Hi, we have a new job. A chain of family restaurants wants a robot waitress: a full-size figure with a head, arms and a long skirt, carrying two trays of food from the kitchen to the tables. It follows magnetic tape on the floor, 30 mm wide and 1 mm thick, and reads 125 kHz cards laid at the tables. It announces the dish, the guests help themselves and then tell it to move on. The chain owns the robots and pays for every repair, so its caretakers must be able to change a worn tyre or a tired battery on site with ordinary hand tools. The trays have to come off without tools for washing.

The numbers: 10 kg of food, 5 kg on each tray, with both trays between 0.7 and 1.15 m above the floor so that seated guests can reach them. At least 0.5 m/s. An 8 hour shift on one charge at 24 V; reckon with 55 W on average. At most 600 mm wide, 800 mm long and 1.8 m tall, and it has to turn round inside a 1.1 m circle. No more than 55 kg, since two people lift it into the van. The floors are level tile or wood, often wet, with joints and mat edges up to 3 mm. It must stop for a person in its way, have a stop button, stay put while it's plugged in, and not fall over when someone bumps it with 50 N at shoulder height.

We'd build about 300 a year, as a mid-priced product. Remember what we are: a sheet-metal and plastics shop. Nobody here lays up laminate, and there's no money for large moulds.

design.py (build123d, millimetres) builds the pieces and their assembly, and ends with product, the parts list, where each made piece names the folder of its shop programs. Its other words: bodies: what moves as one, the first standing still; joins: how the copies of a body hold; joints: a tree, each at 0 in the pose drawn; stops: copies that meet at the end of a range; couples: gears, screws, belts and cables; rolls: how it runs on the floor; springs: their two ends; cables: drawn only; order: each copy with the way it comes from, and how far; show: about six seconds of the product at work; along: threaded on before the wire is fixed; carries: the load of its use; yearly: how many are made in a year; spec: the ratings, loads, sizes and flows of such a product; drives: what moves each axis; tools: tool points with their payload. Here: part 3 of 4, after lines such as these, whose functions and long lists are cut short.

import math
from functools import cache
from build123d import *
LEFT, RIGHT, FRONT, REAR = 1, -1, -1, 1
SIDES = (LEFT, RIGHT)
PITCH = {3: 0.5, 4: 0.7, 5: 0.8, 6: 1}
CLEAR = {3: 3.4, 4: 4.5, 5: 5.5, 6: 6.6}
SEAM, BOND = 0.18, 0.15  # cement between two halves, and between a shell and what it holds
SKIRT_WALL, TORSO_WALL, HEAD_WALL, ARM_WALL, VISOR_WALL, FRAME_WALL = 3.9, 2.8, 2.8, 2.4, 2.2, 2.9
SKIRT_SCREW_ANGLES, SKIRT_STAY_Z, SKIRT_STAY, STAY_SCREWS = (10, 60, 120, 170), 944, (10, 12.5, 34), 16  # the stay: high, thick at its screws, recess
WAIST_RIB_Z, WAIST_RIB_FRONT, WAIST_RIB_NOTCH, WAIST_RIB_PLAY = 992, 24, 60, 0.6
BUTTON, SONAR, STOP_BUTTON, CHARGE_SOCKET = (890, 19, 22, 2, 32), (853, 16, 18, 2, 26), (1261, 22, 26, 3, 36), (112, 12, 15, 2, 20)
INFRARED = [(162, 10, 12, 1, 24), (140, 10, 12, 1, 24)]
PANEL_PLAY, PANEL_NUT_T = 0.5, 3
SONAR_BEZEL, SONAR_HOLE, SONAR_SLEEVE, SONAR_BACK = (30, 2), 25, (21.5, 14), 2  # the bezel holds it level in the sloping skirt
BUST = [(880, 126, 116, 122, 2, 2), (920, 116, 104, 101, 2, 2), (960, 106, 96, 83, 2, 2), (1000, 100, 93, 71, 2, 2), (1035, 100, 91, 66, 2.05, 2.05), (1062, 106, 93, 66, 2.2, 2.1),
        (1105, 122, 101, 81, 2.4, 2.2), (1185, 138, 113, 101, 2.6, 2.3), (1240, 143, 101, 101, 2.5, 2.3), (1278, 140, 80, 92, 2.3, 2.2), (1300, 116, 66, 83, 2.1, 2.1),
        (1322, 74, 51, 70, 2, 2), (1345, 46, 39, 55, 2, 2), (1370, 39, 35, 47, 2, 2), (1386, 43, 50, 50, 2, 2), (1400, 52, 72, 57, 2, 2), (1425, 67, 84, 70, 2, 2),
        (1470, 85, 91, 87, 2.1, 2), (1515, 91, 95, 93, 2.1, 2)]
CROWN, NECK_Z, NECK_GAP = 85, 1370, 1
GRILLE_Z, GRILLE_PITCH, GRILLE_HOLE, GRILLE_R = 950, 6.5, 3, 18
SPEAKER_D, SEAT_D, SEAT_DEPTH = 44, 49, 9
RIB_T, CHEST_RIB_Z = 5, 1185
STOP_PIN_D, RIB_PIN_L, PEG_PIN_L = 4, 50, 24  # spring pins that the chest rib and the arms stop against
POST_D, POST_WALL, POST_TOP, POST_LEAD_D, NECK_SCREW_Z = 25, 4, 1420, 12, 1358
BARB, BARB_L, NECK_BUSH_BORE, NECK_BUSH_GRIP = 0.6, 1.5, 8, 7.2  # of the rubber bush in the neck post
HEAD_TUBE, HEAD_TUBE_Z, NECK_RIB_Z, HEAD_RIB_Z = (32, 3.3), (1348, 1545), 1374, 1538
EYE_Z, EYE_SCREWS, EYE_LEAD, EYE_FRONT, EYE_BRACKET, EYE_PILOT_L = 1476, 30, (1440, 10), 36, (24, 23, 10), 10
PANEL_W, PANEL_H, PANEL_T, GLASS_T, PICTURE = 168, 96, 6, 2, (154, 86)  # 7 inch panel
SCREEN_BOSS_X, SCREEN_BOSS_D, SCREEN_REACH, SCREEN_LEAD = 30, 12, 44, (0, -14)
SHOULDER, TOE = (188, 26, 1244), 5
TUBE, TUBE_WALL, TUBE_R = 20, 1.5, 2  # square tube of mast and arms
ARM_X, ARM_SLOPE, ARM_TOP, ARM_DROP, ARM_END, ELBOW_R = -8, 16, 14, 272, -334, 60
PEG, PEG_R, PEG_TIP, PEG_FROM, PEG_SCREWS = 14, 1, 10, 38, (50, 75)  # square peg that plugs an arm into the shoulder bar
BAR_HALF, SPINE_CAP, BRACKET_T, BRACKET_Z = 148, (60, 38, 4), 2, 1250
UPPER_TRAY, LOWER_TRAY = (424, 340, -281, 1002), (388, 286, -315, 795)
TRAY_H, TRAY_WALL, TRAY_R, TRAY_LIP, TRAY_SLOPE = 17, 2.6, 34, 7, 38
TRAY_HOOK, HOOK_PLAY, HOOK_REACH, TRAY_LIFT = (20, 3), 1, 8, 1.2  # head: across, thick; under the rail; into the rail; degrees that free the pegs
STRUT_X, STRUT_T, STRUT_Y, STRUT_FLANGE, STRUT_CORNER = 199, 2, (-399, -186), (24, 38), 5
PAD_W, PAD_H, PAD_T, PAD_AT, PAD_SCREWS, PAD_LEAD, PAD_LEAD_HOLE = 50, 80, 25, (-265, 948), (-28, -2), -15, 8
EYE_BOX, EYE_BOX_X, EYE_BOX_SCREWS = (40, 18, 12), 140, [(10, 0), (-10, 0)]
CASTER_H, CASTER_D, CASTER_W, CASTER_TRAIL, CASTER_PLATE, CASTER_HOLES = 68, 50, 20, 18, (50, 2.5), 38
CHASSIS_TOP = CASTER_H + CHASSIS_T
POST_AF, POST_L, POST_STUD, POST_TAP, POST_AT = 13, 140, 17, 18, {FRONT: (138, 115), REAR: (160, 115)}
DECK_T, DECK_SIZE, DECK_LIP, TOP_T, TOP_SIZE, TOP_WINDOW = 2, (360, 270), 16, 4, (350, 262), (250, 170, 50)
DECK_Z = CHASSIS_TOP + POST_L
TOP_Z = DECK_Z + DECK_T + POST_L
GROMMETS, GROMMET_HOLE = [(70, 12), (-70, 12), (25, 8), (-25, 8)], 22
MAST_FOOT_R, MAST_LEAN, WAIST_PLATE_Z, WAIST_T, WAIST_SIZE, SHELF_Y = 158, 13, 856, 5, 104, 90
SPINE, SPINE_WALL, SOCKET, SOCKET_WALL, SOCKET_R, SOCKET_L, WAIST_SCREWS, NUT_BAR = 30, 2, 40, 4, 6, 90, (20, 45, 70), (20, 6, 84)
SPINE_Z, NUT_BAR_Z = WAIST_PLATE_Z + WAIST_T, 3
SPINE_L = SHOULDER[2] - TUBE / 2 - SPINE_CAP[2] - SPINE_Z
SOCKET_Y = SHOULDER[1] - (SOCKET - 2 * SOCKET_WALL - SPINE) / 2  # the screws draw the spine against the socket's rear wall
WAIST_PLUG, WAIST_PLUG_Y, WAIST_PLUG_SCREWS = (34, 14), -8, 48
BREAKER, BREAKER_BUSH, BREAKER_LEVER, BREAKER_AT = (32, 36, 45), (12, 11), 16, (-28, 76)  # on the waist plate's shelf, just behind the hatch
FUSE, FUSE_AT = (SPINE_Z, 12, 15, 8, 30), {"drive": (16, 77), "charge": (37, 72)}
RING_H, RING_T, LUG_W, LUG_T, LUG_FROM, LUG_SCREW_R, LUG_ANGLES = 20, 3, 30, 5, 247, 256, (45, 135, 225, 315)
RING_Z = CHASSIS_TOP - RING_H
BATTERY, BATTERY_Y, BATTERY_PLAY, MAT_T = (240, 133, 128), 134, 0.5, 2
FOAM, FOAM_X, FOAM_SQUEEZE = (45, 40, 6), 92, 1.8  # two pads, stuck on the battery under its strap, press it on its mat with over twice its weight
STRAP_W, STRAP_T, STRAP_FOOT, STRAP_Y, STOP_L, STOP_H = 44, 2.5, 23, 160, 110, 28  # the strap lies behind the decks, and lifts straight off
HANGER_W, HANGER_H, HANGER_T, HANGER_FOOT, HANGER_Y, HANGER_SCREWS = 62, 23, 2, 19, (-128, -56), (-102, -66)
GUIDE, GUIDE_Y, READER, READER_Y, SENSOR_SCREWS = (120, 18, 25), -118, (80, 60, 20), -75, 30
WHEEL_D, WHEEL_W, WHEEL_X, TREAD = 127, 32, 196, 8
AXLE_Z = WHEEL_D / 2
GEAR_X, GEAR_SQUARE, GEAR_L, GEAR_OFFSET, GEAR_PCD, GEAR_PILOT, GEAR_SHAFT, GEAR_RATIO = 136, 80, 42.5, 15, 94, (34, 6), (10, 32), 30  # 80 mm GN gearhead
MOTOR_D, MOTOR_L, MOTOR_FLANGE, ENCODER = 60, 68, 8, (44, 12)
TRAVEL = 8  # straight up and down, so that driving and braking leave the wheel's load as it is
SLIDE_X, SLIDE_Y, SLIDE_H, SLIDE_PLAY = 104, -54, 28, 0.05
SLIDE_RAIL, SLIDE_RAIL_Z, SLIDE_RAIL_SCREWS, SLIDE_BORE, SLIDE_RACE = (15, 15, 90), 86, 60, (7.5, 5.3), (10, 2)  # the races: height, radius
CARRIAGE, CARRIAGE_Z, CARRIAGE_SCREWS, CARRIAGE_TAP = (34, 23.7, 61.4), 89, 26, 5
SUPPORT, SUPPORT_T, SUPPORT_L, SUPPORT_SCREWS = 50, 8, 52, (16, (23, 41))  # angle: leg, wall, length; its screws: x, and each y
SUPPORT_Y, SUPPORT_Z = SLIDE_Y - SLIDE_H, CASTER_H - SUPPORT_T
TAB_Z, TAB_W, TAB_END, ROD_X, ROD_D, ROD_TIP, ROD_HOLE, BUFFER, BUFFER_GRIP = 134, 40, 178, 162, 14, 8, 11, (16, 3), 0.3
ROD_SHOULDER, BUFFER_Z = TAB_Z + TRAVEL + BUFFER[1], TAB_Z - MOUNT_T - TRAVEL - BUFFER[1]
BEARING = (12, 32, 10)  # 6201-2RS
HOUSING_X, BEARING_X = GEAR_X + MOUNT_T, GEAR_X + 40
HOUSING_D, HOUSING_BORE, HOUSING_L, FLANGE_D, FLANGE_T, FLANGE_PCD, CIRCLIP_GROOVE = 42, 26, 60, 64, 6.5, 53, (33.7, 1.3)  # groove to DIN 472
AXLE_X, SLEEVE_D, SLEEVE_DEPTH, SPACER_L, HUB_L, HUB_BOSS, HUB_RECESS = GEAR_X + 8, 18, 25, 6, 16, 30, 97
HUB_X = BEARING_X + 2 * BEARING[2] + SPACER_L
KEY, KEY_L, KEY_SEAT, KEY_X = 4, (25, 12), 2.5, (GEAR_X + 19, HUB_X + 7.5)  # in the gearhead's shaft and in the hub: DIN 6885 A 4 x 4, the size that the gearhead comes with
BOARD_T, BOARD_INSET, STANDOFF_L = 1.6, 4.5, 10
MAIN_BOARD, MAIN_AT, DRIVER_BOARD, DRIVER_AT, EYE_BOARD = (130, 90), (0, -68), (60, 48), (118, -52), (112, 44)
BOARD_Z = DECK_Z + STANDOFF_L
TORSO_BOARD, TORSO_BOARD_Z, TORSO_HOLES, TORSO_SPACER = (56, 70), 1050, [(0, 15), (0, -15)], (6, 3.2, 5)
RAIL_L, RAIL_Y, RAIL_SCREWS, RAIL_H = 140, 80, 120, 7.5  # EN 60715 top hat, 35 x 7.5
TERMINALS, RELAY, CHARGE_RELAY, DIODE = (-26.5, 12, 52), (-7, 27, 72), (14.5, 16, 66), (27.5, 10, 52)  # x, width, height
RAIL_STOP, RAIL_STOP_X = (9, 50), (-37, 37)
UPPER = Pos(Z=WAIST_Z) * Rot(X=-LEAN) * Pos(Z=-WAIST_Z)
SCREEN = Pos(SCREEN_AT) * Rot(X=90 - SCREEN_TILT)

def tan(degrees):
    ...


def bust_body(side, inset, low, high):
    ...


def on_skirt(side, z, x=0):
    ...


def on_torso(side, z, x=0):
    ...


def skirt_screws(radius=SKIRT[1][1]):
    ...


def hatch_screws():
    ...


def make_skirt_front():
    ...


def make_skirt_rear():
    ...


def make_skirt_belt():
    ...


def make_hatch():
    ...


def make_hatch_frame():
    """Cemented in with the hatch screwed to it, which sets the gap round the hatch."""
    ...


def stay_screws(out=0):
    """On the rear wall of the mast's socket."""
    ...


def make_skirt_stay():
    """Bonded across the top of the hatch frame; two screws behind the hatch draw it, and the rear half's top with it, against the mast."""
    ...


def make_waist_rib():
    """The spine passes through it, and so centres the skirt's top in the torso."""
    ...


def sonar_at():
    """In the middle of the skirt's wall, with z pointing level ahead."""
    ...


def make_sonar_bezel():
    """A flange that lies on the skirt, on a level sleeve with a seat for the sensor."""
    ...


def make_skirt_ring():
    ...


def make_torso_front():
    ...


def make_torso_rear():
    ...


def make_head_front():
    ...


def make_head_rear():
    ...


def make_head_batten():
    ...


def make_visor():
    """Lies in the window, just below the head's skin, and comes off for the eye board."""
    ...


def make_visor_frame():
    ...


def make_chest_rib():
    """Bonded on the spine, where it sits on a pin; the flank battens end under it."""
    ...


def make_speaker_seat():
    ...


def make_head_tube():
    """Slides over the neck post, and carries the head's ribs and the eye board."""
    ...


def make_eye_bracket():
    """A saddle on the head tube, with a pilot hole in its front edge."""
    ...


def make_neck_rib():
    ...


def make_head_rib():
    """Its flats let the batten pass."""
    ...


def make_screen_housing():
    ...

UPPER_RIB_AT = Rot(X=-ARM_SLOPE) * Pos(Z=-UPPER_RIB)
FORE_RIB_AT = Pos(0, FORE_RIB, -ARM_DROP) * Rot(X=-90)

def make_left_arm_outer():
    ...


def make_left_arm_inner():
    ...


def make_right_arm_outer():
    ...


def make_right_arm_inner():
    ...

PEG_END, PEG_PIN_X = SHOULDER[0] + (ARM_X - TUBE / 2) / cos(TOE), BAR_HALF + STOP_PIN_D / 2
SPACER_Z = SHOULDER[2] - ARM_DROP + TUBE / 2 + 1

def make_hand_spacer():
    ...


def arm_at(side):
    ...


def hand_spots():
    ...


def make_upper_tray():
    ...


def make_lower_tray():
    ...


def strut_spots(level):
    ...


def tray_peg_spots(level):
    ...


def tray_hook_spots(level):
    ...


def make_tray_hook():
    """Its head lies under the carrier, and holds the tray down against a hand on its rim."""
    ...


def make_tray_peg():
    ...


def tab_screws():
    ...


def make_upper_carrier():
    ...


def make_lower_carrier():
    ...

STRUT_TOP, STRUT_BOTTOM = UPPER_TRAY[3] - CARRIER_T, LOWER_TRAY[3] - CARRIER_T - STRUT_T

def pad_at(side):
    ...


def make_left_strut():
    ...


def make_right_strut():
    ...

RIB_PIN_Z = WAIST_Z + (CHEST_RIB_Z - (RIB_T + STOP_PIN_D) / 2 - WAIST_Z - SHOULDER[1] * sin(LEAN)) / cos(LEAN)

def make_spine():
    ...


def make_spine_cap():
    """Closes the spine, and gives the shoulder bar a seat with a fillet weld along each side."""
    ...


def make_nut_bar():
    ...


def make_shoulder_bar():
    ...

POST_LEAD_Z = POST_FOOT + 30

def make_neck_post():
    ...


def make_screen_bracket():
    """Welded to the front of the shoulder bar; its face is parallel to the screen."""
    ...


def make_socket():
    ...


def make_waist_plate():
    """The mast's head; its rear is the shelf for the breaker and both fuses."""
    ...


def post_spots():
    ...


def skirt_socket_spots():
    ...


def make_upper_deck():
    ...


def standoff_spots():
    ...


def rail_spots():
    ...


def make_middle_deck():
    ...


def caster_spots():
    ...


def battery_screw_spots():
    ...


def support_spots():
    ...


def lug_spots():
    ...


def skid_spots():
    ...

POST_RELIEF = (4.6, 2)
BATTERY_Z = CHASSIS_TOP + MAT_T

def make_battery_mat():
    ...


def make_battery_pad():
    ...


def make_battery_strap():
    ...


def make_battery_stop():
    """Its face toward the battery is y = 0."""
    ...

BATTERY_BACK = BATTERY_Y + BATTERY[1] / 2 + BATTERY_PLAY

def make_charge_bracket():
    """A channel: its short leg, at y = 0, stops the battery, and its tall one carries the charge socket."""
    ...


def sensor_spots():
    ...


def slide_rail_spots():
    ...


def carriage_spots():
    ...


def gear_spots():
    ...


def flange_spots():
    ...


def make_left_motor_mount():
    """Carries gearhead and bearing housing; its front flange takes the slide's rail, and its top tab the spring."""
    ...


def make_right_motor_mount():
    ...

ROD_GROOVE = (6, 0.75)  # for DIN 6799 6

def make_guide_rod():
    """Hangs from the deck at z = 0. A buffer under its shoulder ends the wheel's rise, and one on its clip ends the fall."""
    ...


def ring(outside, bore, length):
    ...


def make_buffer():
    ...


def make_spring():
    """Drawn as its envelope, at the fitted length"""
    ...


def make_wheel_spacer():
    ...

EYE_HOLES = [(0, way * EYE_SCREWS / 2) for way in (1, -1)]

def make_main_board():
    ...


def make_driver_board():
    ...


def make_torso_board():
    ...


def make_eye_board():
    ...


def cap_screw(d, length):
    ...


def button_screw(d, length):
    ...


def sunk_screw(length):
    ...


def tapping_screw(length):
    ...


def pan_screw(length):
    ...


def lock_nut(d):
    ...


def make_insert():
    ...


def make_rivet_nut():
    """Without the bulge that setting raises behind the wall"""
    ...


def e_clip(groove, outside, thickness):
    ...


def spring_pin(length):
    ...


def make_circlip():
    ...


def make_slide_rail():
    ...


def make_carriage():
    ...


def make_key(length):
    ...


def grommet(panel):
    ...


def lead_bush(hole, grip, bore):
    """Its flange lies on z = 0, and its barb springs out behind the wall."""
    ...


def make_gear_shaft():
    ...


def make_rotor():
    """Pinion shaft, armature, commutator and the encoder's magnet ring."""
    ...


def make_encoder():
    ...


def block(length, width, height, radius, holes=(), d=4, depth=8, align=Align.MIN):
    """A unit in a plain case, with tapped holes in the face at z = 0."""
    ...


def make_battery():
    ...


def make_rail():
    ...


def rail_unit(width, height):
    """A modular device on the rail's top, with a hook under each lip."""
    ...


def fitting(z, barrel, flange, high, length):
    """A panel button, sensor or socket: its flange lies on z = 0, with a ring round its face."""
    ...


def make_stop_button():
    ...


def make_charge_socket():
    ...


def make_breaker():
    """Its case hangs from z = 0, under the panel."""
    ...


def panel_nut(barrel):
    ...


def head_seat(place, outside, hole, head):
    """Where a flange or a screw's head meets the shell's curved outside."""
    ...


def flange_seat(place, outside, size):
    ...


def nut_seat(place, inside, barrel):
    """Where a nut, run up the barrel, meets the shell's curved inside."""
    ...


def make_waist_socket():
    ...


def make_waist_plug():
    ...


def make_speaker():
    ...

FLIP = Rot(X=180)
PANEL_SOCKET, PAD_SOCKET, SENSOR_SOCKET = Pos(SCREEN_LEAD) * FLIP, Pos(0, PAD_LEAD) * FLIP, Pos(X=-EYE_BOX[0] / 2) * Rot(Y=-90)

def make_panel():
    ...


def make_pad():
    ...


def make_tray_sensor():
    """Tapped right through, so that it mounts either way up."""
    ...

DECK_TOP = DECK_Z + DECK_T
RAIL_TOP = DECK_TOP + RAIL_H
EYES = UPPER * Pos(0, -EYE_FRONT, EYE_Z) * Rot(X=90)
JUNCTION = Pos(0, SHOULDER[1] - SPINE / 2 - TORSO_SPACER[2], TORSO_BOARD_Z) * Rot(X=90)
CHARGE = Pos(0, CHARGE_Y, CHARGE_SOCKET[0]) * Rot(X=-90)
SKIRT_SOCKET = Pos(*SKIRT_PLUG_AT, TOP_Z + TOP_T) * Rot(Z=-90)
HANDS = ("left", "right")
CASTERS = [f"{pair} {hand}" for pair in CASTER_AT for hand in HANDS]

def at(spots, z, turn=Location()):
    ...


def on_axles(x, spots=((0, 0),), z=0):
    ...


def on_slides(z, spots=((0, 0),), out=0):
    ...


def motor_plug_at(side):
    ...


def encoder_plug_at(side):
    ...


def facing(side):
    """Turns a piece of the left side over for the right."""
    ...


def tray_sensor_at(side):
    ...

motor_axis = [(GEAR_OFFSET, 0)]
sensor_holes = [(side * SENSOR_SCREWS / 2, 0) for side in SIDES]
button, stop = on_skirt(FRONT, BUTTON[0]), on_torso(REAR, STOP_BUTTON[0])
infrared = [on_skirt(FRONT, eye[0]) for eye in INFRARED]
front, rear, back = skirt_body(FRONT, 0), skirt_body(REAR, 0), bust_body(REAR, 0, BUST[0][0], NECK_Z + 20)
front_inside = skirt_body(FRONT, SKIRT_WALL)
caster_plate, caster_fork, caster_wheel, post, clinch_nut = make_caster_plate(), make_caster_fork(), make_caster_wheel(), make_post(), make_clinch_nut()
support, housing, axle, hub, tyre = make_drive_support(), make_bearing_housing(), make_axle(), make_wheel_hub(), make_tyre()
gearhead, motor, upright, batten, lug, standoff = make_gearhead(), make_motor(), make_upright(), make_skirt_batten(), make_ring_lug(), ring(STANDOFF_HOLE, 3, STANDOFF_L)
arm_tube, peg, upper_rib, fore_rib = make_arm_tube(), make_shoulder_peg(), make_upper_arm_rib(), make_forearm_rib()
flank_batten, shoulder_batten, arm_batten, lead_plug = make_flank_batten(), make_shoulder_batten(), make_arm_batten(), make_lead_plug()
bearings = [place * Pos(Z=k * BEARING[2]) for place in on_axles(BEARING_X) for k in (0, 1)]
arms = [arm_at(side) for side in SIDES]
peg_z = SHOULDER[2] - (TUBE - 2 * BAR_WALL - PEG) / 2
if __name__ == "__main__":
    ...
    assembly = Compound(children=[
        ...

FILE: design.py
        Pos(0, GUIDE_Y, CASTER_H - HANGER_H) * block(*GUIDE, 2, sensor_holes, align=Align.MAX),  # Guide sensor-1
        Pos(0, READER_Y, CASTER_H - HANGER_H) * block(*READER, 6, sensor_holes, align=Align.MAX),  # Card reader-1
        *[place * button_screw(4, 8) for place in at(sensor_spots(), CASTER_H - HANGER_H + HANGER_T)],  # Sensor screw
        *[Pos(side * SLIDE_X, SUPPORT_Y, SUPPORT_Z) * Rot(Z=180) * support for side in SIDES],  # Drive support
        *[place * cap_screw(5, 16) for place in at(support_spots(), SUPPORT_Z, FLIP)],  # Support screw
        *[place * make_carriage() for place in on_slides(CARRIAGE_Z)],  # Slide carriage
        *[place * sunk_screw(12) for place in on_slides(CARRIAGE_Z, carriage_spots(), SLIDE_H + SUPPORT_T - 0.1)],  # Carriage screw
        *[place * make_slide_rail() for place in on_slides(SLIDE_RAIL_Z)],  # Slide rail
        *[place * cap_screw(4, 14) for place in on_slides(SLIDE_RAIL_Z, slide_rail_spots(), SLIDE_RAIL[1] - SLIDE_BORE[1])],  # Slide screw
        Location() * make_left_motor_mount(),  # Left motor mount-1
        Location() * make_right_motor_mount(),  # Right motor mount-1
        *[place * gearhead for place in on_axles(GEAR_X)],  # Gearhead
        *[place * make_gear_shaft() for place in on_axles(GEAR_X)],  # Gearhead shaft
        *[place * motor for place in on_axles(GEAR_X - GEAR_L, motor_axis)],  # Motor
        *[place * make_rotor() for place in on_axles(GEAR_X - GEAR_L, motor_axis)],  # Motor rotor
        *[place * make_encoder() for place in on_axles(GEAR_X - GEAR_L - MOTOR_L, motor_axis)],  # Encoder
        *[motor_plug_at(side) * lead_plug for side in SIDES],  # Motor plug
        *[encoder_plug_at(side) * lead_plug for side in SIDES],  # Encoder plug
        *[place * cap_screw(5, 65) for place in on_axles(HOUSING_X, gear_spots())],  # Gearhead screw
        *[place * FLIP * lock_nut(5) for place in on_axles(GEAR_X - GEAR_L - MOTOR_FLANGE, gear_spots())],  # Gearhead nut
        *[place * make_key(KEY_L[0]) for place in on_axles(KEY_X[0], [(GEAR_SHAFT[0] / 2 - KEY_SEAT, 0)])],  # Shaft key
        *[place * housing for place in on_axles(HOUSING_X)],  # Bearing housing
        *[place * cap_screw(4, 10) for place in on_axles(HOUSING_X + FLANGE_T, flange_spots())],  # Housing screw
        *[place * ring(BEARING[1], 18.5, BEARING[2]) for place in bearings],  # Bearing outer ring
        *[place * ring(18.4, BEARING[0], BEARING[2]) for place in bearings],  # Bearing inner ring
        *[place * make_circlip() for place in on_axles(BEARING_X + 2 * BEARING[2] + 0.05)],  # Circlip
        *[place * axle for place in on_axles(AXLE_X)],  # Axle
        *[place * make_wheel_spacer() for place in on_axles(HUB_X - SPACER_L)],  # Wheel spacer
        *[place * make_key(KEY_L[1]) for place in on_axles(KEY_X[1], [(BEARING[0] / 2 - KEY_SEAT, 0)])],  # Hub key
        *[place * hub for place in on_axles(HUB_X)],  # Wheel hub
        *[place * tyre for place in on_axles(WHEEL_X)],  # Tyre
        *[place * ring(20, 5.3, 1.5) for place in on_axles(HUB_X + HUB_L)],  # Wheel washer
        *[place * button_screw(5, 12) for place in on_axles(HUB_X + HUB_L + 1.5)],  # Wheel screw
        Pos(0, BATTERY_Y, CHASSIS_TOP) * make_battery_mat(),  # Battery mat-1
        Pos(0, BATTERY_Y, BATTERY_Z) * make_battery(),  # Battery-1
        Pos(0, STRAP_Y, CHASSIS_TOP) * make_battery_strap(),  # Battery strap-1
        *[Pos(side * FOAM_X, STRAP_Y, BATTERY_Z + BATTERY[2]) * make_battery_pad() for side in SIDES],  # Battery pad
        Pos(0, 2 * BATTERY_Y - BATTERY_BACK, CHASSIS_TOP) * Rot(Z=180) * make_battery_stop(),  # Battery stop-1
        Pos(0, BATTERY_BACK, CHASSIS_TOP) * make_charge_bracket(),  # Charge bracket-1
        *[place * button_screw(5, 10) for place in at(battery_screw_spots(), CHASSIS_TOP + STRAP_T)],  # Battery screw
        *[place * post for z in (CHASSIS_TOP, DECK_TOP) for place in at(post_spots(), z)],  # Post
        *[place * lock_nut(6) for place in at(post_spots(), CASTER_H, FLIP)],  # Post nut
        *[Pos(side * ROD_X, 0, TAB_Z) * make_spring() for side in SIDES],  # Spring
        Pos(Z=DECK_Z) * make_middle_deck(),  # Middle deck-1
        *[Pos(side * ROD_X, 0, DECK_Z) * make_guide_rod() for side in SIDES],  # Guide rod
        *[Pos(side * ROD_X, 0, DECK_TOP) * cap_screw(6, 12) for side in SIDES],  # Rod screw
        *[Pos(side * ROD_X, 0, z) * make_buffer() for z in (BUFFER_Z, ROD_SHOULDER - BUFFER[1]) for side in SIDES],  # Buffer
        *[Pos(side * ROD_X, 0, BUFFER_Z - 0.7) * Rot(Z=90) * e_clip(ROD_GROOVE[0], 12, 0.7) for side in SIDES],  # Rod clip
        *[place * grommet(DECK_T) for place in at(GROMMETS, DECK_Z)],  # Grommet
        *[place * standoff for place in at(standoff_spots(), DECK_Z)],  # Standoff
        Pos(*MAIN_AT, BOARD_Z) * make_main_board(),  # Main board-1
        *[Pos(side * DRIVER_AT[0], DRIVER_AT[1], BOARD_Z) * make_driver_board() for side in SIDES],  # Driver board
        *[place * cap_screw(3, 6) for place in at(standoff_spots(), BOARD_Z + BOARD_T)],  # Board screw
        *[place * clinch_nut for place in at(rail_spots(), DECK_Z, FLIP)],  # Rail nut
        Pos(0, RAIL_Y, DECK_TOP) * make_rail(),  # Rail-1
        *[place * button_screw(4, 6) for place in at(rail_spots(), DECK_TOP + 1)],  # Rail screw
        Pos(TERMINALS[0], RAIL_Y, RAIL_TOP) * rail_unit(*TERMINALS[1:]),  # Terminal block-1

        Pos(DIODE[0], RAIL_Y, RAIL_TOP) * rail_unit(*DIODE[1:]),  # Charge diode-1
        Pos(CHARGE_RELAY[0], RAIL_Y, RAIL_TOP) * rail_unit(*CHARGE_RELAY[1:]),  # Charge relay-1
        Pos(RELAY[0], RAIL_Y, RAIL_TOP) * rail_unit(*RELAY[1:]),  # Motor relay-1
        *[Pos(x, RAIL_Y, RAIL_TOP) * rail_unit(*RAIL_STOP) for x in RAIL_STOP_X],  # Rail stop
        Pos(Z=TOP_Z) * make_upper_deck(),  # Upper deck-1
        *[place * cap_screw(6, 12) for place in at(post_spots(), TOP_Z + TOP_T)],  # Deck screw
        *[Rot(Z=angle) * Pos(MAST_FOOT_R, 0, TOP_Z + TOP_T) * Rot(Y=-MAST_LEAN) * upright for angle in range(45, 360, 90)],  # Upright
        Pos(Z=WAIST_PLATE_Z) * make_waist_plate(),  # Waist plate-1
        Pos(0, SOCKET_Y, SPINE_Z) * make_socket(),  # Socket-1
        Pos(0, WAIST_PLUG_Y, SPINE_Z) * make_waist_socket(),  # Waist socket-1
        Pos(0, WAIST_PLUG_Y, SPINE_Z + 10) * make_waist_plug(),  # Waist plug-1
        *[Pos(side * WAIST_PLUG_SCREWS / 2, WAIST_PLUG_Y, SPINE_Z + 2.5) * cap_screw(3, 6) for side in SIDES],  # Socket screw
        SKIRT_SOCKET * make_waist_socket(),  # Skirt socket-1
        SKIRT_SOCKET * Pos(Z=10) * make_waist_plug(),  # Skirt plug-1
        *[place * cap_screw(3, 6) for place in at(skirt_socket_spots(), TOP_Z + TOP_T + 2.5)],  # Socket screw
        Pos(*BREAKER_AT, WAIST_PLATE_Z) * make_breaker(),  # Breaker-1
        Pos(*BREAKER_AT, SPINE_Z) * FLIP * panel_nut(BREAKER_BUSH[0]),  # Breaker nut-1
        Pos(*FUSE_AT["drive"], FUSE[0]) * fitting(*FUSE),  # Drive fuse-1
        Pos(*FUSE_AT["charge"], FUSE[0]) * fitting(*FUSE),  # Charge fuse-1
        *[place * panel_nut(FUSE[1]) for place in at(FUSE_AT.values(), WAIST_PLATE_Z)],  # Fuse nut
        Location() * make_skirt_front(),  # Skirt front-1
        Location() * make_skirt_rear(),  # Skirt rear-1
        Location() * make_skirt_belt(),  # Skirt belt-1
        Location() * make_skirt_stay(),  # Skirt stay-1
        *[place * cap_screw(4, 16) for place in stay_screws(SKIRT_STAY[1])],  # Stay screw
        *[head_seat(place, rear, CLEAR[4], 7.6) * button_screw(4, 8) for place in skirt_screws()],  # Skirt screw
        *[Rot(Z=90 - 90 * side) * Rot(X=90) * batten for side in SIDES],  # Skirt batten
        Pos(Z=WAIST_RIB_Z) * make_waist_rib(),  # Waist rib-1
        Pos(Z=RING_Z) * make_skirt_ring(),  # Skirt ring-1
        *[Rot(Z=angle) * Pos(Z=CHASSIS_TOP) * lug for angle in LUG_ANGLES],  # Ring lug
        *[place * cap_screw(5, 12) for place in at(lug_spots(), CHASSIS_TOP + LUG_T)],  # Ring screw
        Location() * make_hatch_frame(),  # Hatch frame-1
        Location() * make_hatch(),  # Hatch-1
        *[place * Pos(Z=-SKIRT_WALL - 2 * BOND) * make_insert() for place in hatch_screws()],  # Hatch insert
        *[head_seat(place, rear, CLEAR[3], 5.6) * pan_screw(8) for place in hatch_screws()],  # Hatch screw
        flange_seat(button, front, BUTTON) * fitting(*BUTTON),  # Power button-1
        nut_seat(button, front_inside, BUTTON[1]) * panel_nut(BUTTON[1]),  # Power button nut-1
        sonar_at() * make_sonar_bezel(),  # Sonar bezel-1
        sonar_at() * Pos(Z=-SONAR_BACK) * fitting(*SONAR),  # Sonar-1
        sonar_at() * Pos(Z=-SONAR_SLEEVE[1]) * panel_nut(SONAR[1]),  # Sonar nut-1
        *[flange_seat(place, front, INFRARED[0]) * fitting(*INFRARED[0]) for place in infrared],  # Infrared eye
        *[nut_seat(place, front_inside, INFRARED[0][1]) * panel_nut(INFRARED[0][1]) for place in infrared],  # Infrared nut
        CHARGE * make_charge_socket(),  # Charge socket-1
        CHARGE * Pos(Z=-STRAP_T) * panel_nut(CHARGE_SOCKET[1]),  # Charge socket nut-1
        Pos(0, SHOULDER[1], SPINE_Z) * make_spine(),  # Spine-1
        Pos(0, SHOULDER[1], SPINE_Z + SPINE_L) * make_spine_cap(),  # Spine cap-1
        Pos(0, SHOULDER[1] + SPINE / 2 - SPINE_WALL - NUT_BAR[1] / 2, SPINE_Z + NUT_BAR_Z) * make_nut_bar(),  # Nut bar-1
        *[Pos(0, SOCKET_Y + SOCKET / 2, SPINE_Z + z) * Rot(X=-90) * cap_screw(6, 12) for z in WAIST_SCREWS],  # Waist screw
        Pos(0, *SHOULDER[1:]) * make_shoulder_bar(),  # Shoulder bar-1
        UPPER * make_neck_post(),  # Neck post-1
        UPPER * Pos(0, -POST_D / 2, POST_LEAD_Z) * Rot(X=90) * lead_bush(POST_LEAD_D, NECK_BUSH_GRIP, NECK_BUSH_BORE),  # Neck bush-1
        Location() * make_screen_bracket(),  # Screen bracket-1
        *[SCREEN * Pos(side * SCREEN_BOSS_X, 0, -SCREEN_REACH - BRACKET_T) * FLIP * clinch_nut for side in SIDES],  # Screen nut
        UPPER * Pos(Z=CHEST_RIB_Z) * make_chest_rib(),  # Chest rib-1
        Pos(-RIB_PIN_L / 2, SHOULDER[1], RIB_PIN_Z) * Rot(Y=90) * spring_pin(RIB_PIN_L),  # Rib pin-1
        *[JUNCTION * place * ring(*TORSO_SPACER) for place in at(TORSO_HOLES, -TORSO_SPACER[2])],  # Board spacer
        JUNCTION * make_torso_board(),  # Torso board-1
        *[JUNCTION * place * cap_screw(3, 10) for place in at(TORSO_HOLES, BOARD_T)],  # Torso board screw
        *[UPPER * Rot(Z=90 - 90 * side) * Rot(X=90) * flank_batten for side in SIDES],  # Flank batten
        *[UPPER * Rot(Z=90 - 90 * side) * Rot(X=90) * shoulder_batten for side in SIDES],  # Shoulder batten
        UPPER * make_torso_front(),  # Torso front-1
        UPPER * make_torso_rear(),  # Torso rear-1
        UPPER * on_torso(FRONT, GRILLE_Z) * make_speaker_seat(),  # Speaker seat-1
        UPPER * on_torso(FRONT, GRILLE_Z) * Pos(Z=-SEAT_DEPTH) * make_speaker(),  # Speaker-1
        UPPER * flange_seat(stop, back, STOP_BUTTON) * make_stop_button(),  # Stop button-1
        UPPER * nut_seat(stop, bust_body(REAR, TORSO_WALL, BUST[0][0], NECK_Z + 20), STOP_BUTTON[1]) * panel_nut(STOP_BUTTON[1]),  # Stop button nut-1
        SCREEN * make_screen_housing(),  # Screen housing-1
        *[SCREEN * Pos(side * SCREEN_BOSS_X, 0, 4 - SCREEN_REACH) * cap_screw(4, 10) for side in SIDES],  # Screen screw
        SCREEN * Pos(Z=-PANEL_T) * make_panel(),  # Touch panel-1
        SCREEN * Pos(Z=-1) * block(*PICTURE, 0.9, 0.5),  # Display-1
        SCREEN * Pos(Z=-PANEL_T) * PANEL_SOCKET * lead_plug,  # Panel plug-1
        UPPER * make_head_tube(),  # Head tube-1
        UPPER * Pos(Z=NECK_RIB_Z) * make_neck_rib(),  # Neck rib-1
        UPPER * Pos(Z=HEAD_RIB_Z) * make_head_rib(),  # Head rib-1
        *[UPPER * Pos(Z=EYE_Z + y) * make_eye_bracket() for x, y in EYE_HOLES],  # Eye bracket
        EYES * make_eye_board(),  # Eye board-1
        *[EYES * Pos(x, y, BOARD_T) * tapping_screw(9.5) for x, y in EYE_HOLES],  # Eye screw
        UPPER * make_head_front(),  # Head front-1
        UPPER * make_head_rear(),  # Head rear-1
        UPPER * Rot(X=90) * make_head_batten(),  # Head batten-1
        UPPER * make_visor_frame(),  # Visor frame-1
        UPPER * make_visor(),  # Visor-1
        UPPER * Pos(0, HEAD_TUBE[0] / 2, NECK_SCREW_Z) * Rot(X=-90) * cap_screw(4, 8),  # Neck screw-1
        *[place * Pos(X=side * ARM_X) * arm_tube for side, place in zip(SIDES, arms)],  # Arm tube
        *[Pos(0, SHOULDER[1], peg_z) * facing(side) * peg for side in SIDES],  # Shoulder peg
        *[Pos(side * PEG_PIN_X, SHOULDER[1] + PEG_PIN_L / 2, peg_z) * Rot(90, 0, 90) * spring_pin(PEG_PIN_L) for side in SIDES],  # Peg pin
        *[Pos(side * x, SHOULDER[1], SHOULDER[2] - TUBE / 2) * FLIP * cap_screw(6, 12) for side in SIDES for x in PEG_SCREWS],  # Arm screw
        *[place * UPPER_RIB_AT * facing(side) * upper_rib for side, place in zip(SIDES, arms)],  # Upper arm rib
        *[place * FORE_RIB_AT * facing(side) * fore_rib for side, place in zip(SIDES, arms)],  # Forearm rib
        *[place * Plane.YZ.location * arm_batten for place in arms],  # Arm batten
        arms[0] * make_left_arm_outer(),  # Left arm outer-1
        arms[0] * make_left_arm_inner(),  # Left arm inner-1
        arms[1] * make_right_arm_outer(),  # Right arm outer-1
        arms[1] * make_right_arm_inner(),  # Right arm inner-1
        *[place * make_rivet_nut() for place in at(hand_spots(), SPACER_Z - 1)],  # Rivet nut
        *[place * make_hand_spacer() for place in at(hand_spots(), SPACER_Z)],  # Hand spacer
        *[place * sunk_screw(30) for place in at(hand_spots(), UPPER_TRAY[3] - 0.1)],  # Hand screw
        Location() * make_left_strut(),  # Left strut-1
        Location() * make_right_strut(),  # Right strut-1
        *[place * clinch_nut for place in at(strut_spots(0), STRUT_TOP - STRUT_T, FLIP) + at(strut_spots(1), STRUT_BOTTOM, FLIP)],  # Strut nut
        Pos(Z=UPPER_TRAY[3]) * make_upper_carrier(),  # Upper carrier-1
        Pos(Z=LOWER_TRAY[3]) * make_lower_carrier(),  # Lower carrier-1
        *[place * sunk_screw(8) for place in at(strut_spots(0), UPPER_TRAY[3] - 0.1) + at(strut_spots(1), LOWER_TRAY[3] - 0.1)],  # Carrier screw
        *[tray_sensor_at(side) * make_tray_sensor() for side in SIDES],  # Tray sensor
        *[tray_sensor_at(side) * SENSOR_SOCKET * lead_plug for side in SIDES],  # Sensor plug
        *[Pos(Z=UPPER_TRAY[3]) * place * button_screw(4, 10) for place in tab_screws()],  # Tray sensor screw
        *[pad_at(side) * make_pad() for side in SIDES],  # Exit pad
        *[pad_at(side) * Pos(Z=PAD_T - 2) * block(PAD_W, PAD_H, 2, 3) for side in SIDES],  # Exit pad glass
        *[pad_at(side) * Pos(0, y, -STRUT_T) * FLIP * cap_screw(3, 6) for side in SIDES for y in PAD_SCREWS],  # Pad screw
        *[pad_at(side) * PAD_SOCKET * lead_plug for side in SIDES],  # Pad plug
        Pos(0, UPPER_TRAY[2], UPPER_TRAY[3] + SEAM / 2) * make_upper_tray(),  # Upper tray-1
        Pos(0, LOWER_TRAY[2], LOWER_TRAY[3]) * make_lower_tray(),  # Lower tray-1
        *[place * make_tray_peg() for level, tray in enumerate((UPPER_TRAY, LOWER_TRAY)) for place in at(tray_peg_spots(level), tray[3])],  # Tray peg
        *[place * make_tray_hook() for level, tray in enumerate((UPPER_TRAY, LOWER_TRAY)) for place in at(tray_hook_spots(level), tray[3])],  # Tray hook
    ])


# ---- Product

def made(material, finish, *names, **more):
    return {name: {"folder": name.lower().replace(" ", "_"), "material": material, "finish": finish, **more} for name in names}


def bought(what, *names, **more):
    return {name: {"bought": what, **more} for name in names}


def thread(male, d, start, end, pitch=None):
    return {"male": male, "d": d, "pitch": pitch or PITCH[d], "from": list(start), "to": list(end)}


def taps(d, spots, depth):
    return [thread(False, d, (x, y, 0), (x, y, depth)) for x, y in spots]


def barrel_nut(name, barrel):
    return bought(f"panel nut M{barrel}x1", name, finish="nickel", material="brass C360", threads=[thread(False, barrel, (0, 0, 0), (0, 0, -PANEL_NUT_T), 1)])


def panel_part(what, name, nut, size, finish, grams):
    barrel, length = size[1], size[4]
    return {**bought(what, name, finish=finish, material="PA6", grams=grams, threads=[thread(True, barrel, (0, 0, 0), (0, 0, 1 - length), 1)]), **barrel_nut(nut, barrel)}


def some(name, *numbers):
    return [f"{name}-{k}" for k in numbers]


def every(name, count):
    return some(name, *range(1, count + 1))


def of_side(name, k, each=1):
    """The copies of the left (0) or the right (1) side."""
    return some(name, *range(k * each + 1, (k + 1) * each + 1))


def put(copies, way=None, travel=None):
    step = {"put": [copies] if isinstance(copies, str) else copies}
    return {**step, "from": list(way), "travel": travel} if way else step


def group(name, steps, way=None, travel=None):
    return [{"group": name, "steps": steps}] + ([put("@" + name, way, travel)] if way else [])


def axis_of(place, way=1):
    return tuple(Axis(place).direction * way)


WHITE, BLUE, GREY = "#f4f4f2 paint", "#1478dc paint", "dark grey paint"
GEARMOTOR = "geared DC motor 24 V 25 W 3000 rpm with 30:1 spur gearbox and Hall encoder"
CASTOR = "swivel plate castor 50 mm with polyurethane tread and ball bearings, 68 high, 18 offset, 40 kg"
BALL_SLIDE = "linear guide size 15: profile rail 90 long with a sealed ball carriage, 100 N m about each axis"
SENSOR_TAPS = taps(4, [(side * SENSOR_SCREWS / 2, 0) for side in SIDES], -8)
ABOVE, BELOW, AHEAD, BEHIND = (0, 0, 1), (0, 0, -1), (0, -1, 0), (0, 1, 0)
NECK_UP, CHEST_OUT, BACK_OUT = axis_of(UPPER), axis_of(UPPER * Rot(X=90)), axis_of(UPPER * Rot(X=-90))

pieces = {
    **made("ABS", BLUE, "Skirt front", "Skirt belt"),
    **made("ABS", WHITE, "Skirt rear", "Hatch", "Torso front", "Torso rear", "Head front", "Head rear", "Left arm outer", "Left arm inner", "Right arm outer", "Right arm inner"),
    **made("ABS", "#f4f4f2 plastic", "Upper tray", "Lower tray", "Hatch frame", "Skirt batten", "Chest rib", "Upper arm rib", "Forearm rib", "Head tube", "Neck rib", "Head rib",
           "Eye bracket", "Waist rib", "Flank batten", "Shoulder batten", "Head batten", "Arm batten", "Tray peg", "Tray hook"),
    **made("acrylic", "#08080c plastic", "Visor"),  # smoked; the eyes shine through it
    **made("PA12", "#202022 plastic", "Speaker seat", "Sonar bezel", "Skirt stay"),
    **made("ABS", "#101012 plastic", "Screen housing", "Visor frame"),
    **made("aluminium 5052-H32", "aluminium", "Chassis plate", "Sensor hanger"),
    **made("aluminium 5052-H32", WHITE, "Upper carrier", "Lower carrier"),
    **made("aluminium 6061-T6", "aluminium", "Drive support", "Bearing housing", "Wheel hub", "Hand spacer"),
    **made("steel DC01", WHITE, "Left strut", "Right strut"),
    **made("steel DC01", "zinc steel", "Middle deck", "Battery strap", "Battery stop", "Charge bracket"),
    **made("mild steel S235", "zinc steel", "Left motor mount", "Right motor mount"),
    **made("mild steel S235", GREY, "Upper deck", "Upright", "Waist plate", "Socket", "Skirt ring", "Ring lug", "Spine", "Spine cap", "Nut bar", "Shoulder bar", "Neck post", "Screen bracket",
           "Arm tube", "Shoulder peg", "Counterweight", "Front weight"),
    **made("free-cutting steel 11SMnPb30", "zinc steel", "Post", threads=[thread(True, 6, (0, 0, -POST_RELIEF[1]), (0, 0, -POST_STUD)), thread(False, 6, (0, 0, POST_L), (0, 0, POST_L - POST_TAP))]),
    **made("free-cutting steel 11SMnPb30", "zinc steel", "Guide rod", "Wheel spacer"),
    **made("steel C45", "blackened steel", "Axle"),
    **made("spring steel", "steel", "Spring"),
    **made("acetal (POM)", "black plastic", "Skid"),
    **made("rubber NR", "black rubber", "Tyre", "Buffer", "Battery mat"),
    **made("foam", "black rubber", "Battery pad"),
    **made("FR4", "green", "Main board", "Driver board", "Torso board", "Eye board"),
    **bought(GEARMOTOR, "Gearhead", finish="aluminium", grams=430),
    **bought(GEARMOTOR, "Gearhead shaft", finish="steel", grams=70),
    **bought(GEARMOTOR, "Motor", finish="black paint", grams=560),
    **bought(GEARMOTOR, "Motor rotor", finish="copper", grams=260),
    **bought(GEARMOTOR, "Encoder", finish="black plastic", grams=20),
    **bought(CASTOR, "Caster plate", "Caster fork", finish="zinc steel", material="steel DC01", grams=60),
    **bought(CASTOR, "Caster wheel", finish="grey rubber", material="TPU", grams=45),
    **bought("BEARING 6201", "Bearing outer ring", "Bearing inner ring"),
    **bought("circlip DIN 472 32 x 1.2", "Circlip", finish="blackened steel", material="spring steel", flexible=True),
    **bought("parallel key DIN 6885 A 4 x 4 x 25", "Shaft key", finish="steel", material="steel C45"),
    **bought("parallel key DIN 6885 A 4 x 4 x 12", "Hub key", finish="steel", material="steel C45"),
    **bought(BALL_SLIDE, "Slide rail", finish="steel", material="bearing steel 100Cr6", grams=130),
    **bought(BALL_SLIDE, "Slide carriage", finish="steel", material="bearing steel 100Cr6", grams=180,
             threads=[thread(False, 4, (x, y, SLIDE_H), (x, y, SLIDE_H - CARRIAGE_TAP)) for x, y in carriage_spots()]),
    **bought("wide washer 5.3 x 20 x 1.5", "Wheel washer", finish="zinc steel", material="mild steel S235"),
    **bought("DIN6799 6", "Rod clip"),
    **bought("cable grommet 16 for a 22 mm hole in 2 mm sheet", "Grommet", finish="black rubber", material="rubber"),
    **bought("cable grommet 16 for a 22 mm hole in 8 mm plate", "Chassis grommet", finish="black rubber", material="rubber"),
    **bought("open snap bush 8 for a 12 mm hole", "Neck bush", finish="black rubber", material="rubber"),
    **bought("keyed snap-in plug 7 mm, 3 ways, moulded on its lead", "Pad plug", "Sensor plug", finish="black rubber", material="TPU"),
    **bought("keyed snap-in plug 7 mm, 6 ways, 2 A, moulded on its lead", "Panel plug", finish="black rubber", material="TPU"),
    **bought("keyed snap-in plug 7 mm, 2 ways, 7 A, moulded on its lead", "Motor plug", finish="black rubber", material="TPU"),
    **bought("keyed snap-in plug 7 mm, 4 ways, moulded on its lead", "Encoder plug", finish="black rubber", material="TPU"),
    **bought("spring pin ISO 8752 4 x 50", "Rib pin", finish="blackened steel", material="spring steel"),
    **bought("spring pin ISO 8752 4 x 24", "Peg pin", finish="blackened steel", material="spring steel"),
    **bought("round spacer 3.2 x 6 x 5", "Board spacer", finish="nickel", material="brass C360"),
    **bought("LiFePO4 battery pack 24 V 25 Ah with protection board, fuse and thermistor", "Battery", finish="#2a5db0 plastic", grams=6300),
    **bought("magnetic tape guide sensor, 8 points, 5 V", "Guide sensor", finish="black plastic", grams=90, threads=SENSOR_TAPS),
    **bought("RFID floor card reader 125 kHz, 5 V", "Card reader", finish="black plastic", grams=110, threads=SENSOR_TAPS),
    **bought("top hat rail EN 60715 35 x 7.5", "Rail", finish="zinc steel", material="steel DC01"),
    **bought("two-pole DC toggle circuit breaker 15 A for a 12 mm panel hole", "Breaker", finish="black plastic", material="PA6", grams=70,
             threads=[thread(True, BREAKER_BUSH[0], (0, 0, 0), (0, 0, BREAKER_BUSH[1]), 1)]),
    **barrel_nut("Breaker nut", BREAKER_BUSH[0]),
    **panel_part("panel fuse holder 5 x 20 with 10 A fuse", "Drive fuse", "Fuse nut", FUSE, "black plastic", 8),
    **panel_part("panel fuse holder 5 x 20 with 5 A fuse", "Charge fuse", "Fuse nut", FUSE, "black plastic", 8),
    **bought("two-pole terminal block 20 A for top hat rail", "Terminal block", finish="light grey plastic", material="PA6", grams=20),
    **bought("blocking diode module 60 V 10 A for top hat rail", "Charge diode", finish="light grey plastic", material="PA6", grams=40),
    **bought("snap-on end stop for top hat rail", "Rail stop", finish="light grey plastic", material="PA6", grams=10),
    **bought("relay 24 V coil, four changeover contacts 7 A, in a top hat rail socket", "Motor relay", finish="#e08a20 plastic", material="PA6", grams=100),
    **bought("relay 24 V coil, good to 36 V, one changeover contact 6 A, in a top hat rail socket", "Charge relay", finish="#e08a20 plastic", material="PA6", grams=60),
    **bought("keyed panel socket, 14 ways, 5 A", "Waist socket", "Skirt socket", finish="white plastic", material="PA6", grams=12),
    **bought("keyed latching plug, 14 ways, 5 A", "Waist plug", "Skirt plug", finish="white plastic", material="PA6", grams=12),
    **panel_part("latching push button 19 mm, 24 V 3 A, with blue ring lamp 5 V", "Power button", "Power button nut", BUTTON, "chrome", 20),
    **panel_part("ultrasonic proximity sensor M16, 5 V, 0.03 to 0.28 m, narrow beam", "Sonar", "Sonar nut", SONAR, "#10305a plastic", 20),
    **panel_part("infrared time-of-flight obstacle sensor M10, 5 V, 8 x 8 zones over 60 degrees, to 1 m", "Infrared eye", "Infrared nut", INFRARED[0], "black plastic", 6),
    **panel_part("keyed charge socket M12, 30 V 5 A, two poles and a pilot contact", "Charge socket", "Charge socket nut", CHARGE_SOCKET, "nickel", 8),
    **panel_part("emergency stop button 22 mm, 30 mm mushroom head, twist release, normally closed, 24 V 3 A", "Stop button", "Stop button nut", STOP_BUTTON, "#8c1410 plastic", 35),
    **bought("speaker 44 mm, 8 ohm 2 W", "Speaker", finish="black paint", material="steel DC01", grams=40),
    **bought("7 inch touch panel computer 5 V 5 W", "Touch panel", finish="#101012 plastic", material="PC", grams=190),
    **bought("7 inch touch panel computer 5 V 5 W", "Display", finish="#4d6662 plastic", material="glass", grams=30),
    **bought("lit touch exit switch 80 x 50 in a surface box, 5 V", "Exit pad", finish="aluminium", grams=70, threads=taps(3, [(0, y) for y in PAD_SCREWS], 7)),
    **bought("lit touch exit switch 80 x 50 in a surface box, 5 V", "Exit pad glass", finish="#08080c plastic", material="acrylic", grams=10),
    **bought("ultrasonic distance sensor 5 V, 0.03 to 1 m, 60 degree beam", "Tray sensor", finish="black plastic", grams=10,
             threads=[thread(False, 4, (x, y, -EYE_BOX[2] / 2), (x, y, EYE_BOX[2] / 2)) for x, y in EYE_BOX_SCREWS]),
    **bought("blind rivet nut M4", "Rivet nut", finish="zinc steel", material="mild steel S235", threads=[thread(False, 4, (0, 0, 1), (0, 0, -10))]),
    **bought("CLINCH M4", "Rail nut", "Screen nut", "Strut nut"),
    **bought("STANDOFF M3x10", "Standoff"),
    **bought("INSERT M3x3", "Hatch insert"),
    **bought("ISO7040 M6", "Post nut"),
    **bought("ISO7040 M5", "Gearhead nut"),
    # Every screw in a tapped hole under the skirt or in the frame gets medium thread-locking compound
    **bought("ISO7380 M5x10", "Caster screw", "Battery screw"),
    **bought("ISO7380 M5x12", "Wheel screw"),
    **bought("ISO7380 M4x10", "Hanger screw", "Tray sensor screw"),
    **bought("ISO7380 M4x8", "Sensor screw"),
    **bought("ISO7380 M4x8", "Skirt screw", finish=WHITE),
    **bought("ISO7380 M4x6", "Rail screw"),
    **bought("ISO4762 M6x30", "Skid screw"),
    **bought("ISO4762 M6x20", "Weight screw", "Front weight screw"),
    **bought("ISO4762 M6x12", "Rod screw", "Deck screw", "Waist screw", "Arm screw"),
    **bought("ISO4762 M5x65", "Gearhead screw"),
    **bought("ISO4762 M5x16", "Support screw"),
    **bought("ISO4762 M5x12", "Ring screw"),
    **bought("ISO4762 M4x16", "Stay screw"),
    **bought("ISO4762 M4x14", "Slide screw"),
    **bought("ISO4762 M4x10", "Housing screw", "Screen screw"),
    **bought("ISO4762 M4x8", "Neck screw"),
    **bought("ISO4762 M3x10", "Torso board screw"),
    **bought("ISO4762 M3x6", "Board screw", "Socket screw", "Pad screw"),
    **bought("ISO10642 M4x30", "Hand screw"),
    **bought("ISO10642 M4x12", "Carriage screw"),
    **bought("ISO10642 M4x8", "Carrier screw"),
    **bought("ISO7045 M3x8", "Hatch screw"),
    **bought("TAPPING 2.9x9.5", "Eye screw"),
}

ON_THE_RAIL = ["Terminal block-1", "Motor relay-1", "Charge relay-1", "Charge diode-1", *every("Rail stop", 2)]
TORSO_BATTENS = every("Flank batten", 2) + every("Shoulder batten", 2)
bodies, joints, drives, couples, stops, springs = {"frame": ["Chassis plate-1"]}, [], [], [], [], []
joins = [
    *[["Upper deck-1", upright, "weld"] for upright in every("Upright", 4)],  # MIG fillets in a jig, as all welds here
    *[["Waist plate-1", tube, "weld"] for tube in [*every("Upright", 4), "Socket-1"]],
    *[["Skirt ring-1", lug, "weld"] for lug in every("Ring lug", 4)],
    ["Spine-1", "Nut bar-1", "weld"], ["Spine-1", "Spine cap-1", "weld"], ["Spine cap-1", "Shoulder bar-1", "weld"],
    ["Shoulder bar-1", "Neck post-1", "weld"], ["Shoulder bar-1", "Screen bracket-1", "weld"],
    # Self-clinching nuts and standoffs lock in the sheet, and knurled inserts are melted into the plastic
    *[["Hatch frame-1", insert, "press"] for insert in every("Hatch insert", 2)],
    *[["Middle deck-1", insert, "press"] for insert in every("Standoff", 14) + every("Rail nut", 2)],
    *[["Screen bracket-1", nut, "press"] for nut in every("Screen nut", 2)],
    *[["Middle deck-1", rubber, "snap"] for rubber in every("Grommet", 4)], ["Chassis plate-1", "Chassis grommet-1", "snap"],
    *[["Rail-1", unit, "snap"] for unit in ON_THE_RAIL],
    # Shells: solvent cement between ABS pieces, methacrylate adhesive to steel and nylon
    *[[shell, inner, "glue"] for shell in ("Skirt front-1", "Skirt belt-1") for inner in ("Waist rib-1", *every("Skirt batten", 2))],
    *[["Skirt front-1", other, "glue"] for other in ("Skirt ring-1", "Skirt belt-1", "Sonar bezel-1")], *[["Hatch frame-1", other, "glue"] for other in ("Skirt rear-1", "Skirt stay-1")],
    *[[half, batten, "glue"] for half in ("Torso front-1", "Torso rear-1") for batten in TORSO_BATTENS], ["Spine-1", "Rib pin-1", "press"],
    ["Torso front-1", "Torso rear-1", "glue"], *[["Chest rib-1", other, "glue"] for other in ("Spine-1", "Torso front-1", "Torso rear-1")],
    ["Torso front-1", "Speaker seat-1", "glue"], ["Speaker seat-1", "Speaker-1", "glue"],
    ["Head front-1", "Head rear-1", "glue"], ["Head front-1", "Visor frame-1", "glue"], *[[half, "Head batten-1", "glue"] for half in ("Head front-1", "Head rear-1")],
    *[[rib, other, "glue"] for rib in ("Neck rib-1", "Head rib-1") for other in ("Head tube-1", "Head front-1", "Head rear-1")],
    *[["Head tube-1", bracket, "glue"] for bracket in every("Eye bracket", 2)],
    ["Waist socket-1", "Waist plug-1", "snap"], ["Skirt socket-1", "Skirt plug-1", "snap"], ["Neck post-1", "Neck bush-1", "snap"], ["Touch panel-1", "Panel plug-1", "snap"],
    *[[tray, peg, "glue"] for k, tray in enumerate(("Upper tray-1", "Lower tray-1")) for peg in of_side("Tray peg", k, 2) + of_side("Tray hook", k, 2)],
    ["Upper carrier-1", "Upper tray-1", "rests"], ["Lower carrier-1", "Lower tray-1", "rests"],
    # Double-sided tape; that of the visor and the panel peels off, to reach the screws beneath
    *[["Battery-1", pad, "glue"] for pad in every("Battery pad", 2)],
    ["Touch panel-1", "Display-1", "glue"], ["Screen housing-1", "Touch panel-1", "glue"], ["Visor frame-1", "Visor-1", "glue"], ["Chassis plate-1", "Battery mat-1", "glue"],
]
drive_steps, arm_steps, strut_steps = [], [], []

for k, (side, hand) in enumerate(zip(SIDES, HANDS)):
    one, out, inward, name = (lambda piece: f"{piece}-{k + 1}"), (side, 0, 0), (-side, 0, 0), hand.capitalize()
    mount, strut, halves, ribs = f"{name} motor mount-1", f"{name} strut-1", [f"{name} arm inner-1", f"{name} arm outer-1"], [one("Upper arm rib"), one("Forearm rib")]
    outer_rings, inner_rings, plugs = of_side("Bearing outer ring", k, 2), of_side("Bearing inner ring", k, 2), [one("Motor plug"), one("Encoder plug")]
    strut_nuts = of_side("Strut nut", k, 3) + some("Strut nut", 7 + 2 * k, 8 + 2 * k)
    bodies[f"{hand} drive unit"] = [mount, *map(one, ("Slide rail", "Gearhead", "Motor", "Encoder", "Bearing housing", "Circlip")), *outer_rings, *plugs,
                                   *of_side("Gearhead screw", k, 4), *of_side("Gearhead nut", k, 4), *of_side("Housing screw", k, 4), *of_side("Slide screw", k, 2)]
    bodies[f"{hand} wheel"] = [*map(one, ("Axle", "Gearhead shaft", "Shaft key", "Wheel spacer", "Hub key", "Wheel hub", "Tyre", "Wheel washer", "Wheel screw")), *inner_rings]
    bodies[f"{hand} rotor"] = [one("Motor rotor")]
    joints += [
        {"name": f"{hand} suspension", "type": "slide", "on": "frame", "moves": f"{hand} drive unit", "at": [side * SLIDE_X, SLIDE_Y - SLIDE_RACE[0], CARRIAGE_Z], "axis": [0, 0, 1], "range": [-TRAVEL, TRAVEL]},
        {"name": f"{hand} wheel", "type": "hinge", "on": f"{hand} drive unit", "moves": f"{hand} wheel", "at": [side * WHEEL_X, 0, AXLE_Z], "axis": [1, 0, 0]},
        {"name": f"{hand} rotor", "type": "hinge", "on": f"{hand} drive unit", "moves": f"{hand} rotor", "at": [side * (GEAR_X - GEAR_L), 0, AXLE_Z + GEAR_OFFSET], "axis": [1, 0, 0]}]
    # 25 W at 3000 rpm through 30:1 gives 1.74 N m at 100 rpm (0.66 m/s) after the gears' loss; the driver's 3.4 A limit gives the peak
    drives.append({"joint": f"{hand} wheel", "by": [one("Motor"), one("Motor rotor")], "rated": 1.74, "peak": 3.7, "speed": 600, "brake": False})
    couples.append({"follows": f"{hand} rotor", "drive": f"{hand} wheel", "ratio": -GEAR_RATIO, "between": [one("Motor rotor"), one("Gearhead shaft")], "unit": True})
    stops += [{"joint": f"{hand} suspension", "at": TRAVEL, "between": [mount, f"Buffer-{k + 3}"]}, {"joint": f"{hand} suspension", "at": -TRAVEL, "between": [mount, one("Buffer")]}]
    springs.append({"copy": one("Spring"), "from": [f"{hand} drive unit", [side * ROD_X, 0, TAB_Z]], "to": ["frame", [side * ROD_X, 0, DECK_Z]]})
    joins += [[one("Motor"), plugs[0], "snap"], [one("Encoder"), plugs[1], "snap"],
              *[[one("Axle"), inner, "press"] for inner in inner_rings], [one("Wheel hub"), one("Tyre"), "glue"],
              [one("Gearhead shaft"), one("Shaft key"), "press"],  # with retaining compound
              *[[one("Guide rod"), buffer, "press"] for buffer in some("Buffer", k + 1, k + 3)],
              [one("Exit pad"), one("Pad plug"), "snap"], [one("Tray sensor"), one("Sensor plug"), "snap"], [one("Shoulder peg"), one("Peg pin"), "press"],
              *[[half, one("Arm batten"), "glue"] for half in halves],
              [one("Arm tube"), one("Shoulder peg"), "weld"], *[[one("Arm tube"), nut, "crimp"] for nut in of_side("Rivet nut", k, 2)],
              *[[rib, other, "glue"] for rib in ribs for other in (one("Arm tube"), *halves)], [*halves, "glue"], *[[strut, nut, "press"] for nut in strut_nuts]]
    drive_steps += [
        *group(f"{hand} drive", [
            put(mount), put(one("Slide rail"), AHEAD, 10), put(of_side("Slide screw", k, 2), AHEAD, 25), put(one("Slide carriage"), ABOVE, 80),
            put(one("Drive support"), AHEAD, 10), put(of_side("Carriage screw", k, 4), AHEAD, 15),
            put([*map(one, ("Gearhead", "Gearhead shaft", "Motor", "Motor rotor", "Encoder"))], inward, 35), put(of_side("Gearhead screw", k, 4), out, 70),
            put(of_side("Gearhead nut", k, 4), inward, 15), put(one("Shaft key"), ABOVE, 10),
            *group(f"{hand} axle", [put(one("Bearing housing")), *[put([outer, inner], out, 30) for outer, inner in zip(outer_rings, inner_rings)], put(one("Circlip"), out, 10),
                                    put(one("Axle"), inward, 80)], out, 35),
            put(of_side("Housing screw", k, 4), out, 15), put(one("Wheel spacer"), out, 25), put(one("Hub key"), ABOVE, 10),
            *group(f"{hand} tyre", [put(one("Wheel hub")), put(one("Tyre"), out, 35)], out, 45), put(one("Wheel washer"), out, 10), put(one("Wheel screw"), out, 15),
            *group(f"{hand} rod", [put(one("Guide rod")), put(f"Buffer-{k + 3}", BELOW, 35)], ABOVE, 25), put(one("Buffer"), BELOW, 8), put(one("Rod clip"), AHEAD, 14),
            put(one("Spring"), ABOVE, 90)], BELOW, 220),
        put(of_side("Support screw", k, 4), BELOW, 20), {"put": [one("Rod screw")], "path": [[0, 0, 35], [side * 40, 0, 0], [0, 300, 0]]}, put(plugs, ABOVE, 10)]
    arm_in, arm_out = (axis_of(arm_at(side) * Rot(Y=90), way * side) for way in (-1, 1))
    arm_steps += [
        *group(f"{hand} arm", [put(one("Arm tube")), put(one("Shoulder peg"), inward, 20), put(one("Peg pin"), BEHIND, 25), put(of_side("Rivet nut", k, 2), ABOVE, 15),
                               put(ribs, arm_out, 50), put(halves[0], arm_in, 170), put(one("Arm batten"), arm_out, 50), put(halves[1], arm_out, 50)], out, 130),
        put(of_side("Arm screw", k, 2), BELOW, 20)]
    strut_steps.append([put(strut), put(strut_nuts, BELOW, 5), put([one("Exit pad"), one("Exit pad glass")], out, 10), put(of_side("Pad screw", k, 2), inward, 10)])
for k, (corner, (x, y)) in enumerate(zip(CASTERS, caster_spots()), 1):
    bodies[f"{corner} fork"], bodies[f"{corner} caster"] = [f"Caster fork-{k}"], [f"Caster wheel-{k}"]
    joints += [{"name": f"{corner} swivel", "type": "hinge", "on": "frame", "moves": f"{corner} fork", "at": [x, y, CASTER_H - 8], "axis": [0, 0, 1]},
               {"name": f"{corner} caster", "type": "hinge", "on": f"{corner} fork", "moves": f"{corner} caster", "at": [x, y + CASTER_TRAIL, CASTER_D / 2], "axis": [1, 0, 0]}]


def fit(name, nut, place, number=1):
    return [put(f"{name}-{number}", axis_of(place), 45), put(f"{nut}-{number}", axis_of(place, -1), 40)]


def hook_on(level, name, size):
    """A tray slides in with its front raised, on the rear edge of its floor."""
    width, depth, y, z = size
    heel = y + depth / 2 - TRAY_LIP - TRAY_H * tan(TRAY_SLOPE)
    return [*group(name, [put(f"{name}-1"), put(of_side("Tray peg", level, 2) + of_side("Tray hook", level, 2), BELOW, 10)]),
            {"put": ["@" + name], "turn": {"at": [0, heel, z], "axis": [-1, 0, 0], "angle": TRAY_LIFT}, "path": [[0, -HOOK_REACH - TRAY_HOOK[0] / 2 - 2, 0], [0, 0, 10], [0, -300, 0]]}]


order = [
    put("Chassis plate-1"), put("Chassis grommet-1", ABOVE, 12), put(every("Post", 4), ABOVE, 20), put(every("Post nut", 4), BELOW, 12),
    *[put([f"Caster {part}-{k + 1}" for part in ("plate", "fork", "wheel")], BELOW, 20) for k in range(len(CASTERS))], put(every("Caster screw", 4 * len(CASTERS)), BELOW, 10),
    *group("floor sensors", [put("Sensor hanger-1"), put(["Guide sensor-1", "Card reader-1"], BELOW, 10), put(every("Sensor screw", 4), ABOVE, 10)], BELOW, 30),
    put(every("Hanger screw", 4), BELOW, 10),
    put("Front weight-1", ABOVE, 30), put(every("Front weight screw", 2), BELOW, 25),
    put("Counterweight-1", BELOW, 20), put(every("Weight screw", 2), ABOVE, 25), put(every("Skid", len(skid_spots())), BELOW, 70), put(every("Skid screw", len(skid_spots())), ABOVE, 35),
    put("Battery mat-1", ABOVE, 10), put("Battery stop-1", ABOVE, 10), put(some("Battery screw", 3, 4), ABOVE, 10),
    *group("middle deck", [
        put("Middle deck-1"), put(every("Standoff", 14), BELOW, 12), put(every("Rail nut", 2), BELOW, 5), put(every("Grommet", 4), ABOVE, 10),
        put(["Main board-1", *every("Driver board", 2)], ABOVE, 10), put(every("Board screw", 14), ABOVE, 10),
        put("Rail-1", ABOVE, 10), put(every("Rail screw", 2), ABOVE, 10), *[put(unit, ABOVE, 80) for unit in ON_THE_RAIL]], ABOVE, 20),
    put(some("Post", 5, 6, 7, 8), ABOVE, 20),
    *group("mast", [
        put("Upper deck-1"), put(every("Upright", 4), ABOVE, 10), put("Waist plate-1", ABOVE, 60), put("Socket-1", ABOVE, 10),
        put(["Waist socket-1", "Skirt socket-1"], ABOVE, 15), put(every("Socket screw", 4), ABOVE, 10), put("Breaker-1", BELOW, 30), put("Breaker nut-1", ABOVE, 25),
        put(["Drive fuse-1", "Charge fuse-1"], ABOVE, 35), put(every("Fuse nut", 2), BELOW, 30)], ABOVE, 20),
    put(every("Deck screw", 4), ABOVE, 15),
    *group("skirt", [
        put("Skirt ring-1"), put(every("Ring lug", 4), ABOVE, 25),
        *group("skirt front", [put("Skirt front-1"), put(every("Skirt batten", 2), BEHIND, 20), *fit("Power button", "Power button nut", on_skirt(FRONT, BUTTON[0])),
                               put("Waist rib-1", BEHIND, 40), put("Sonar bezel-1", AHEAD, 25), *fit("Sonar", "Sonar nut", sonar_at()),
                               *[step for k, eye in enumerate(INFRARED, 1) for step in fit("Infrared eye", "Infrared nut", on_skirt(FRONT, eye[0]), k)]], AHEAD, 300),
        put("Skirt belt-1", BEHIND, 80)], ABOVE, 1020),
    *[{"put": [f"Ring screw-{k}"], "path": [[0, 0, 25], [math.copysign(30, x), 60, 0], [0, 400, 0]]} for k, (x, y) in enumerate(lug_spots(), 1)], put("Skirt plug-1", ABOVE, 14),
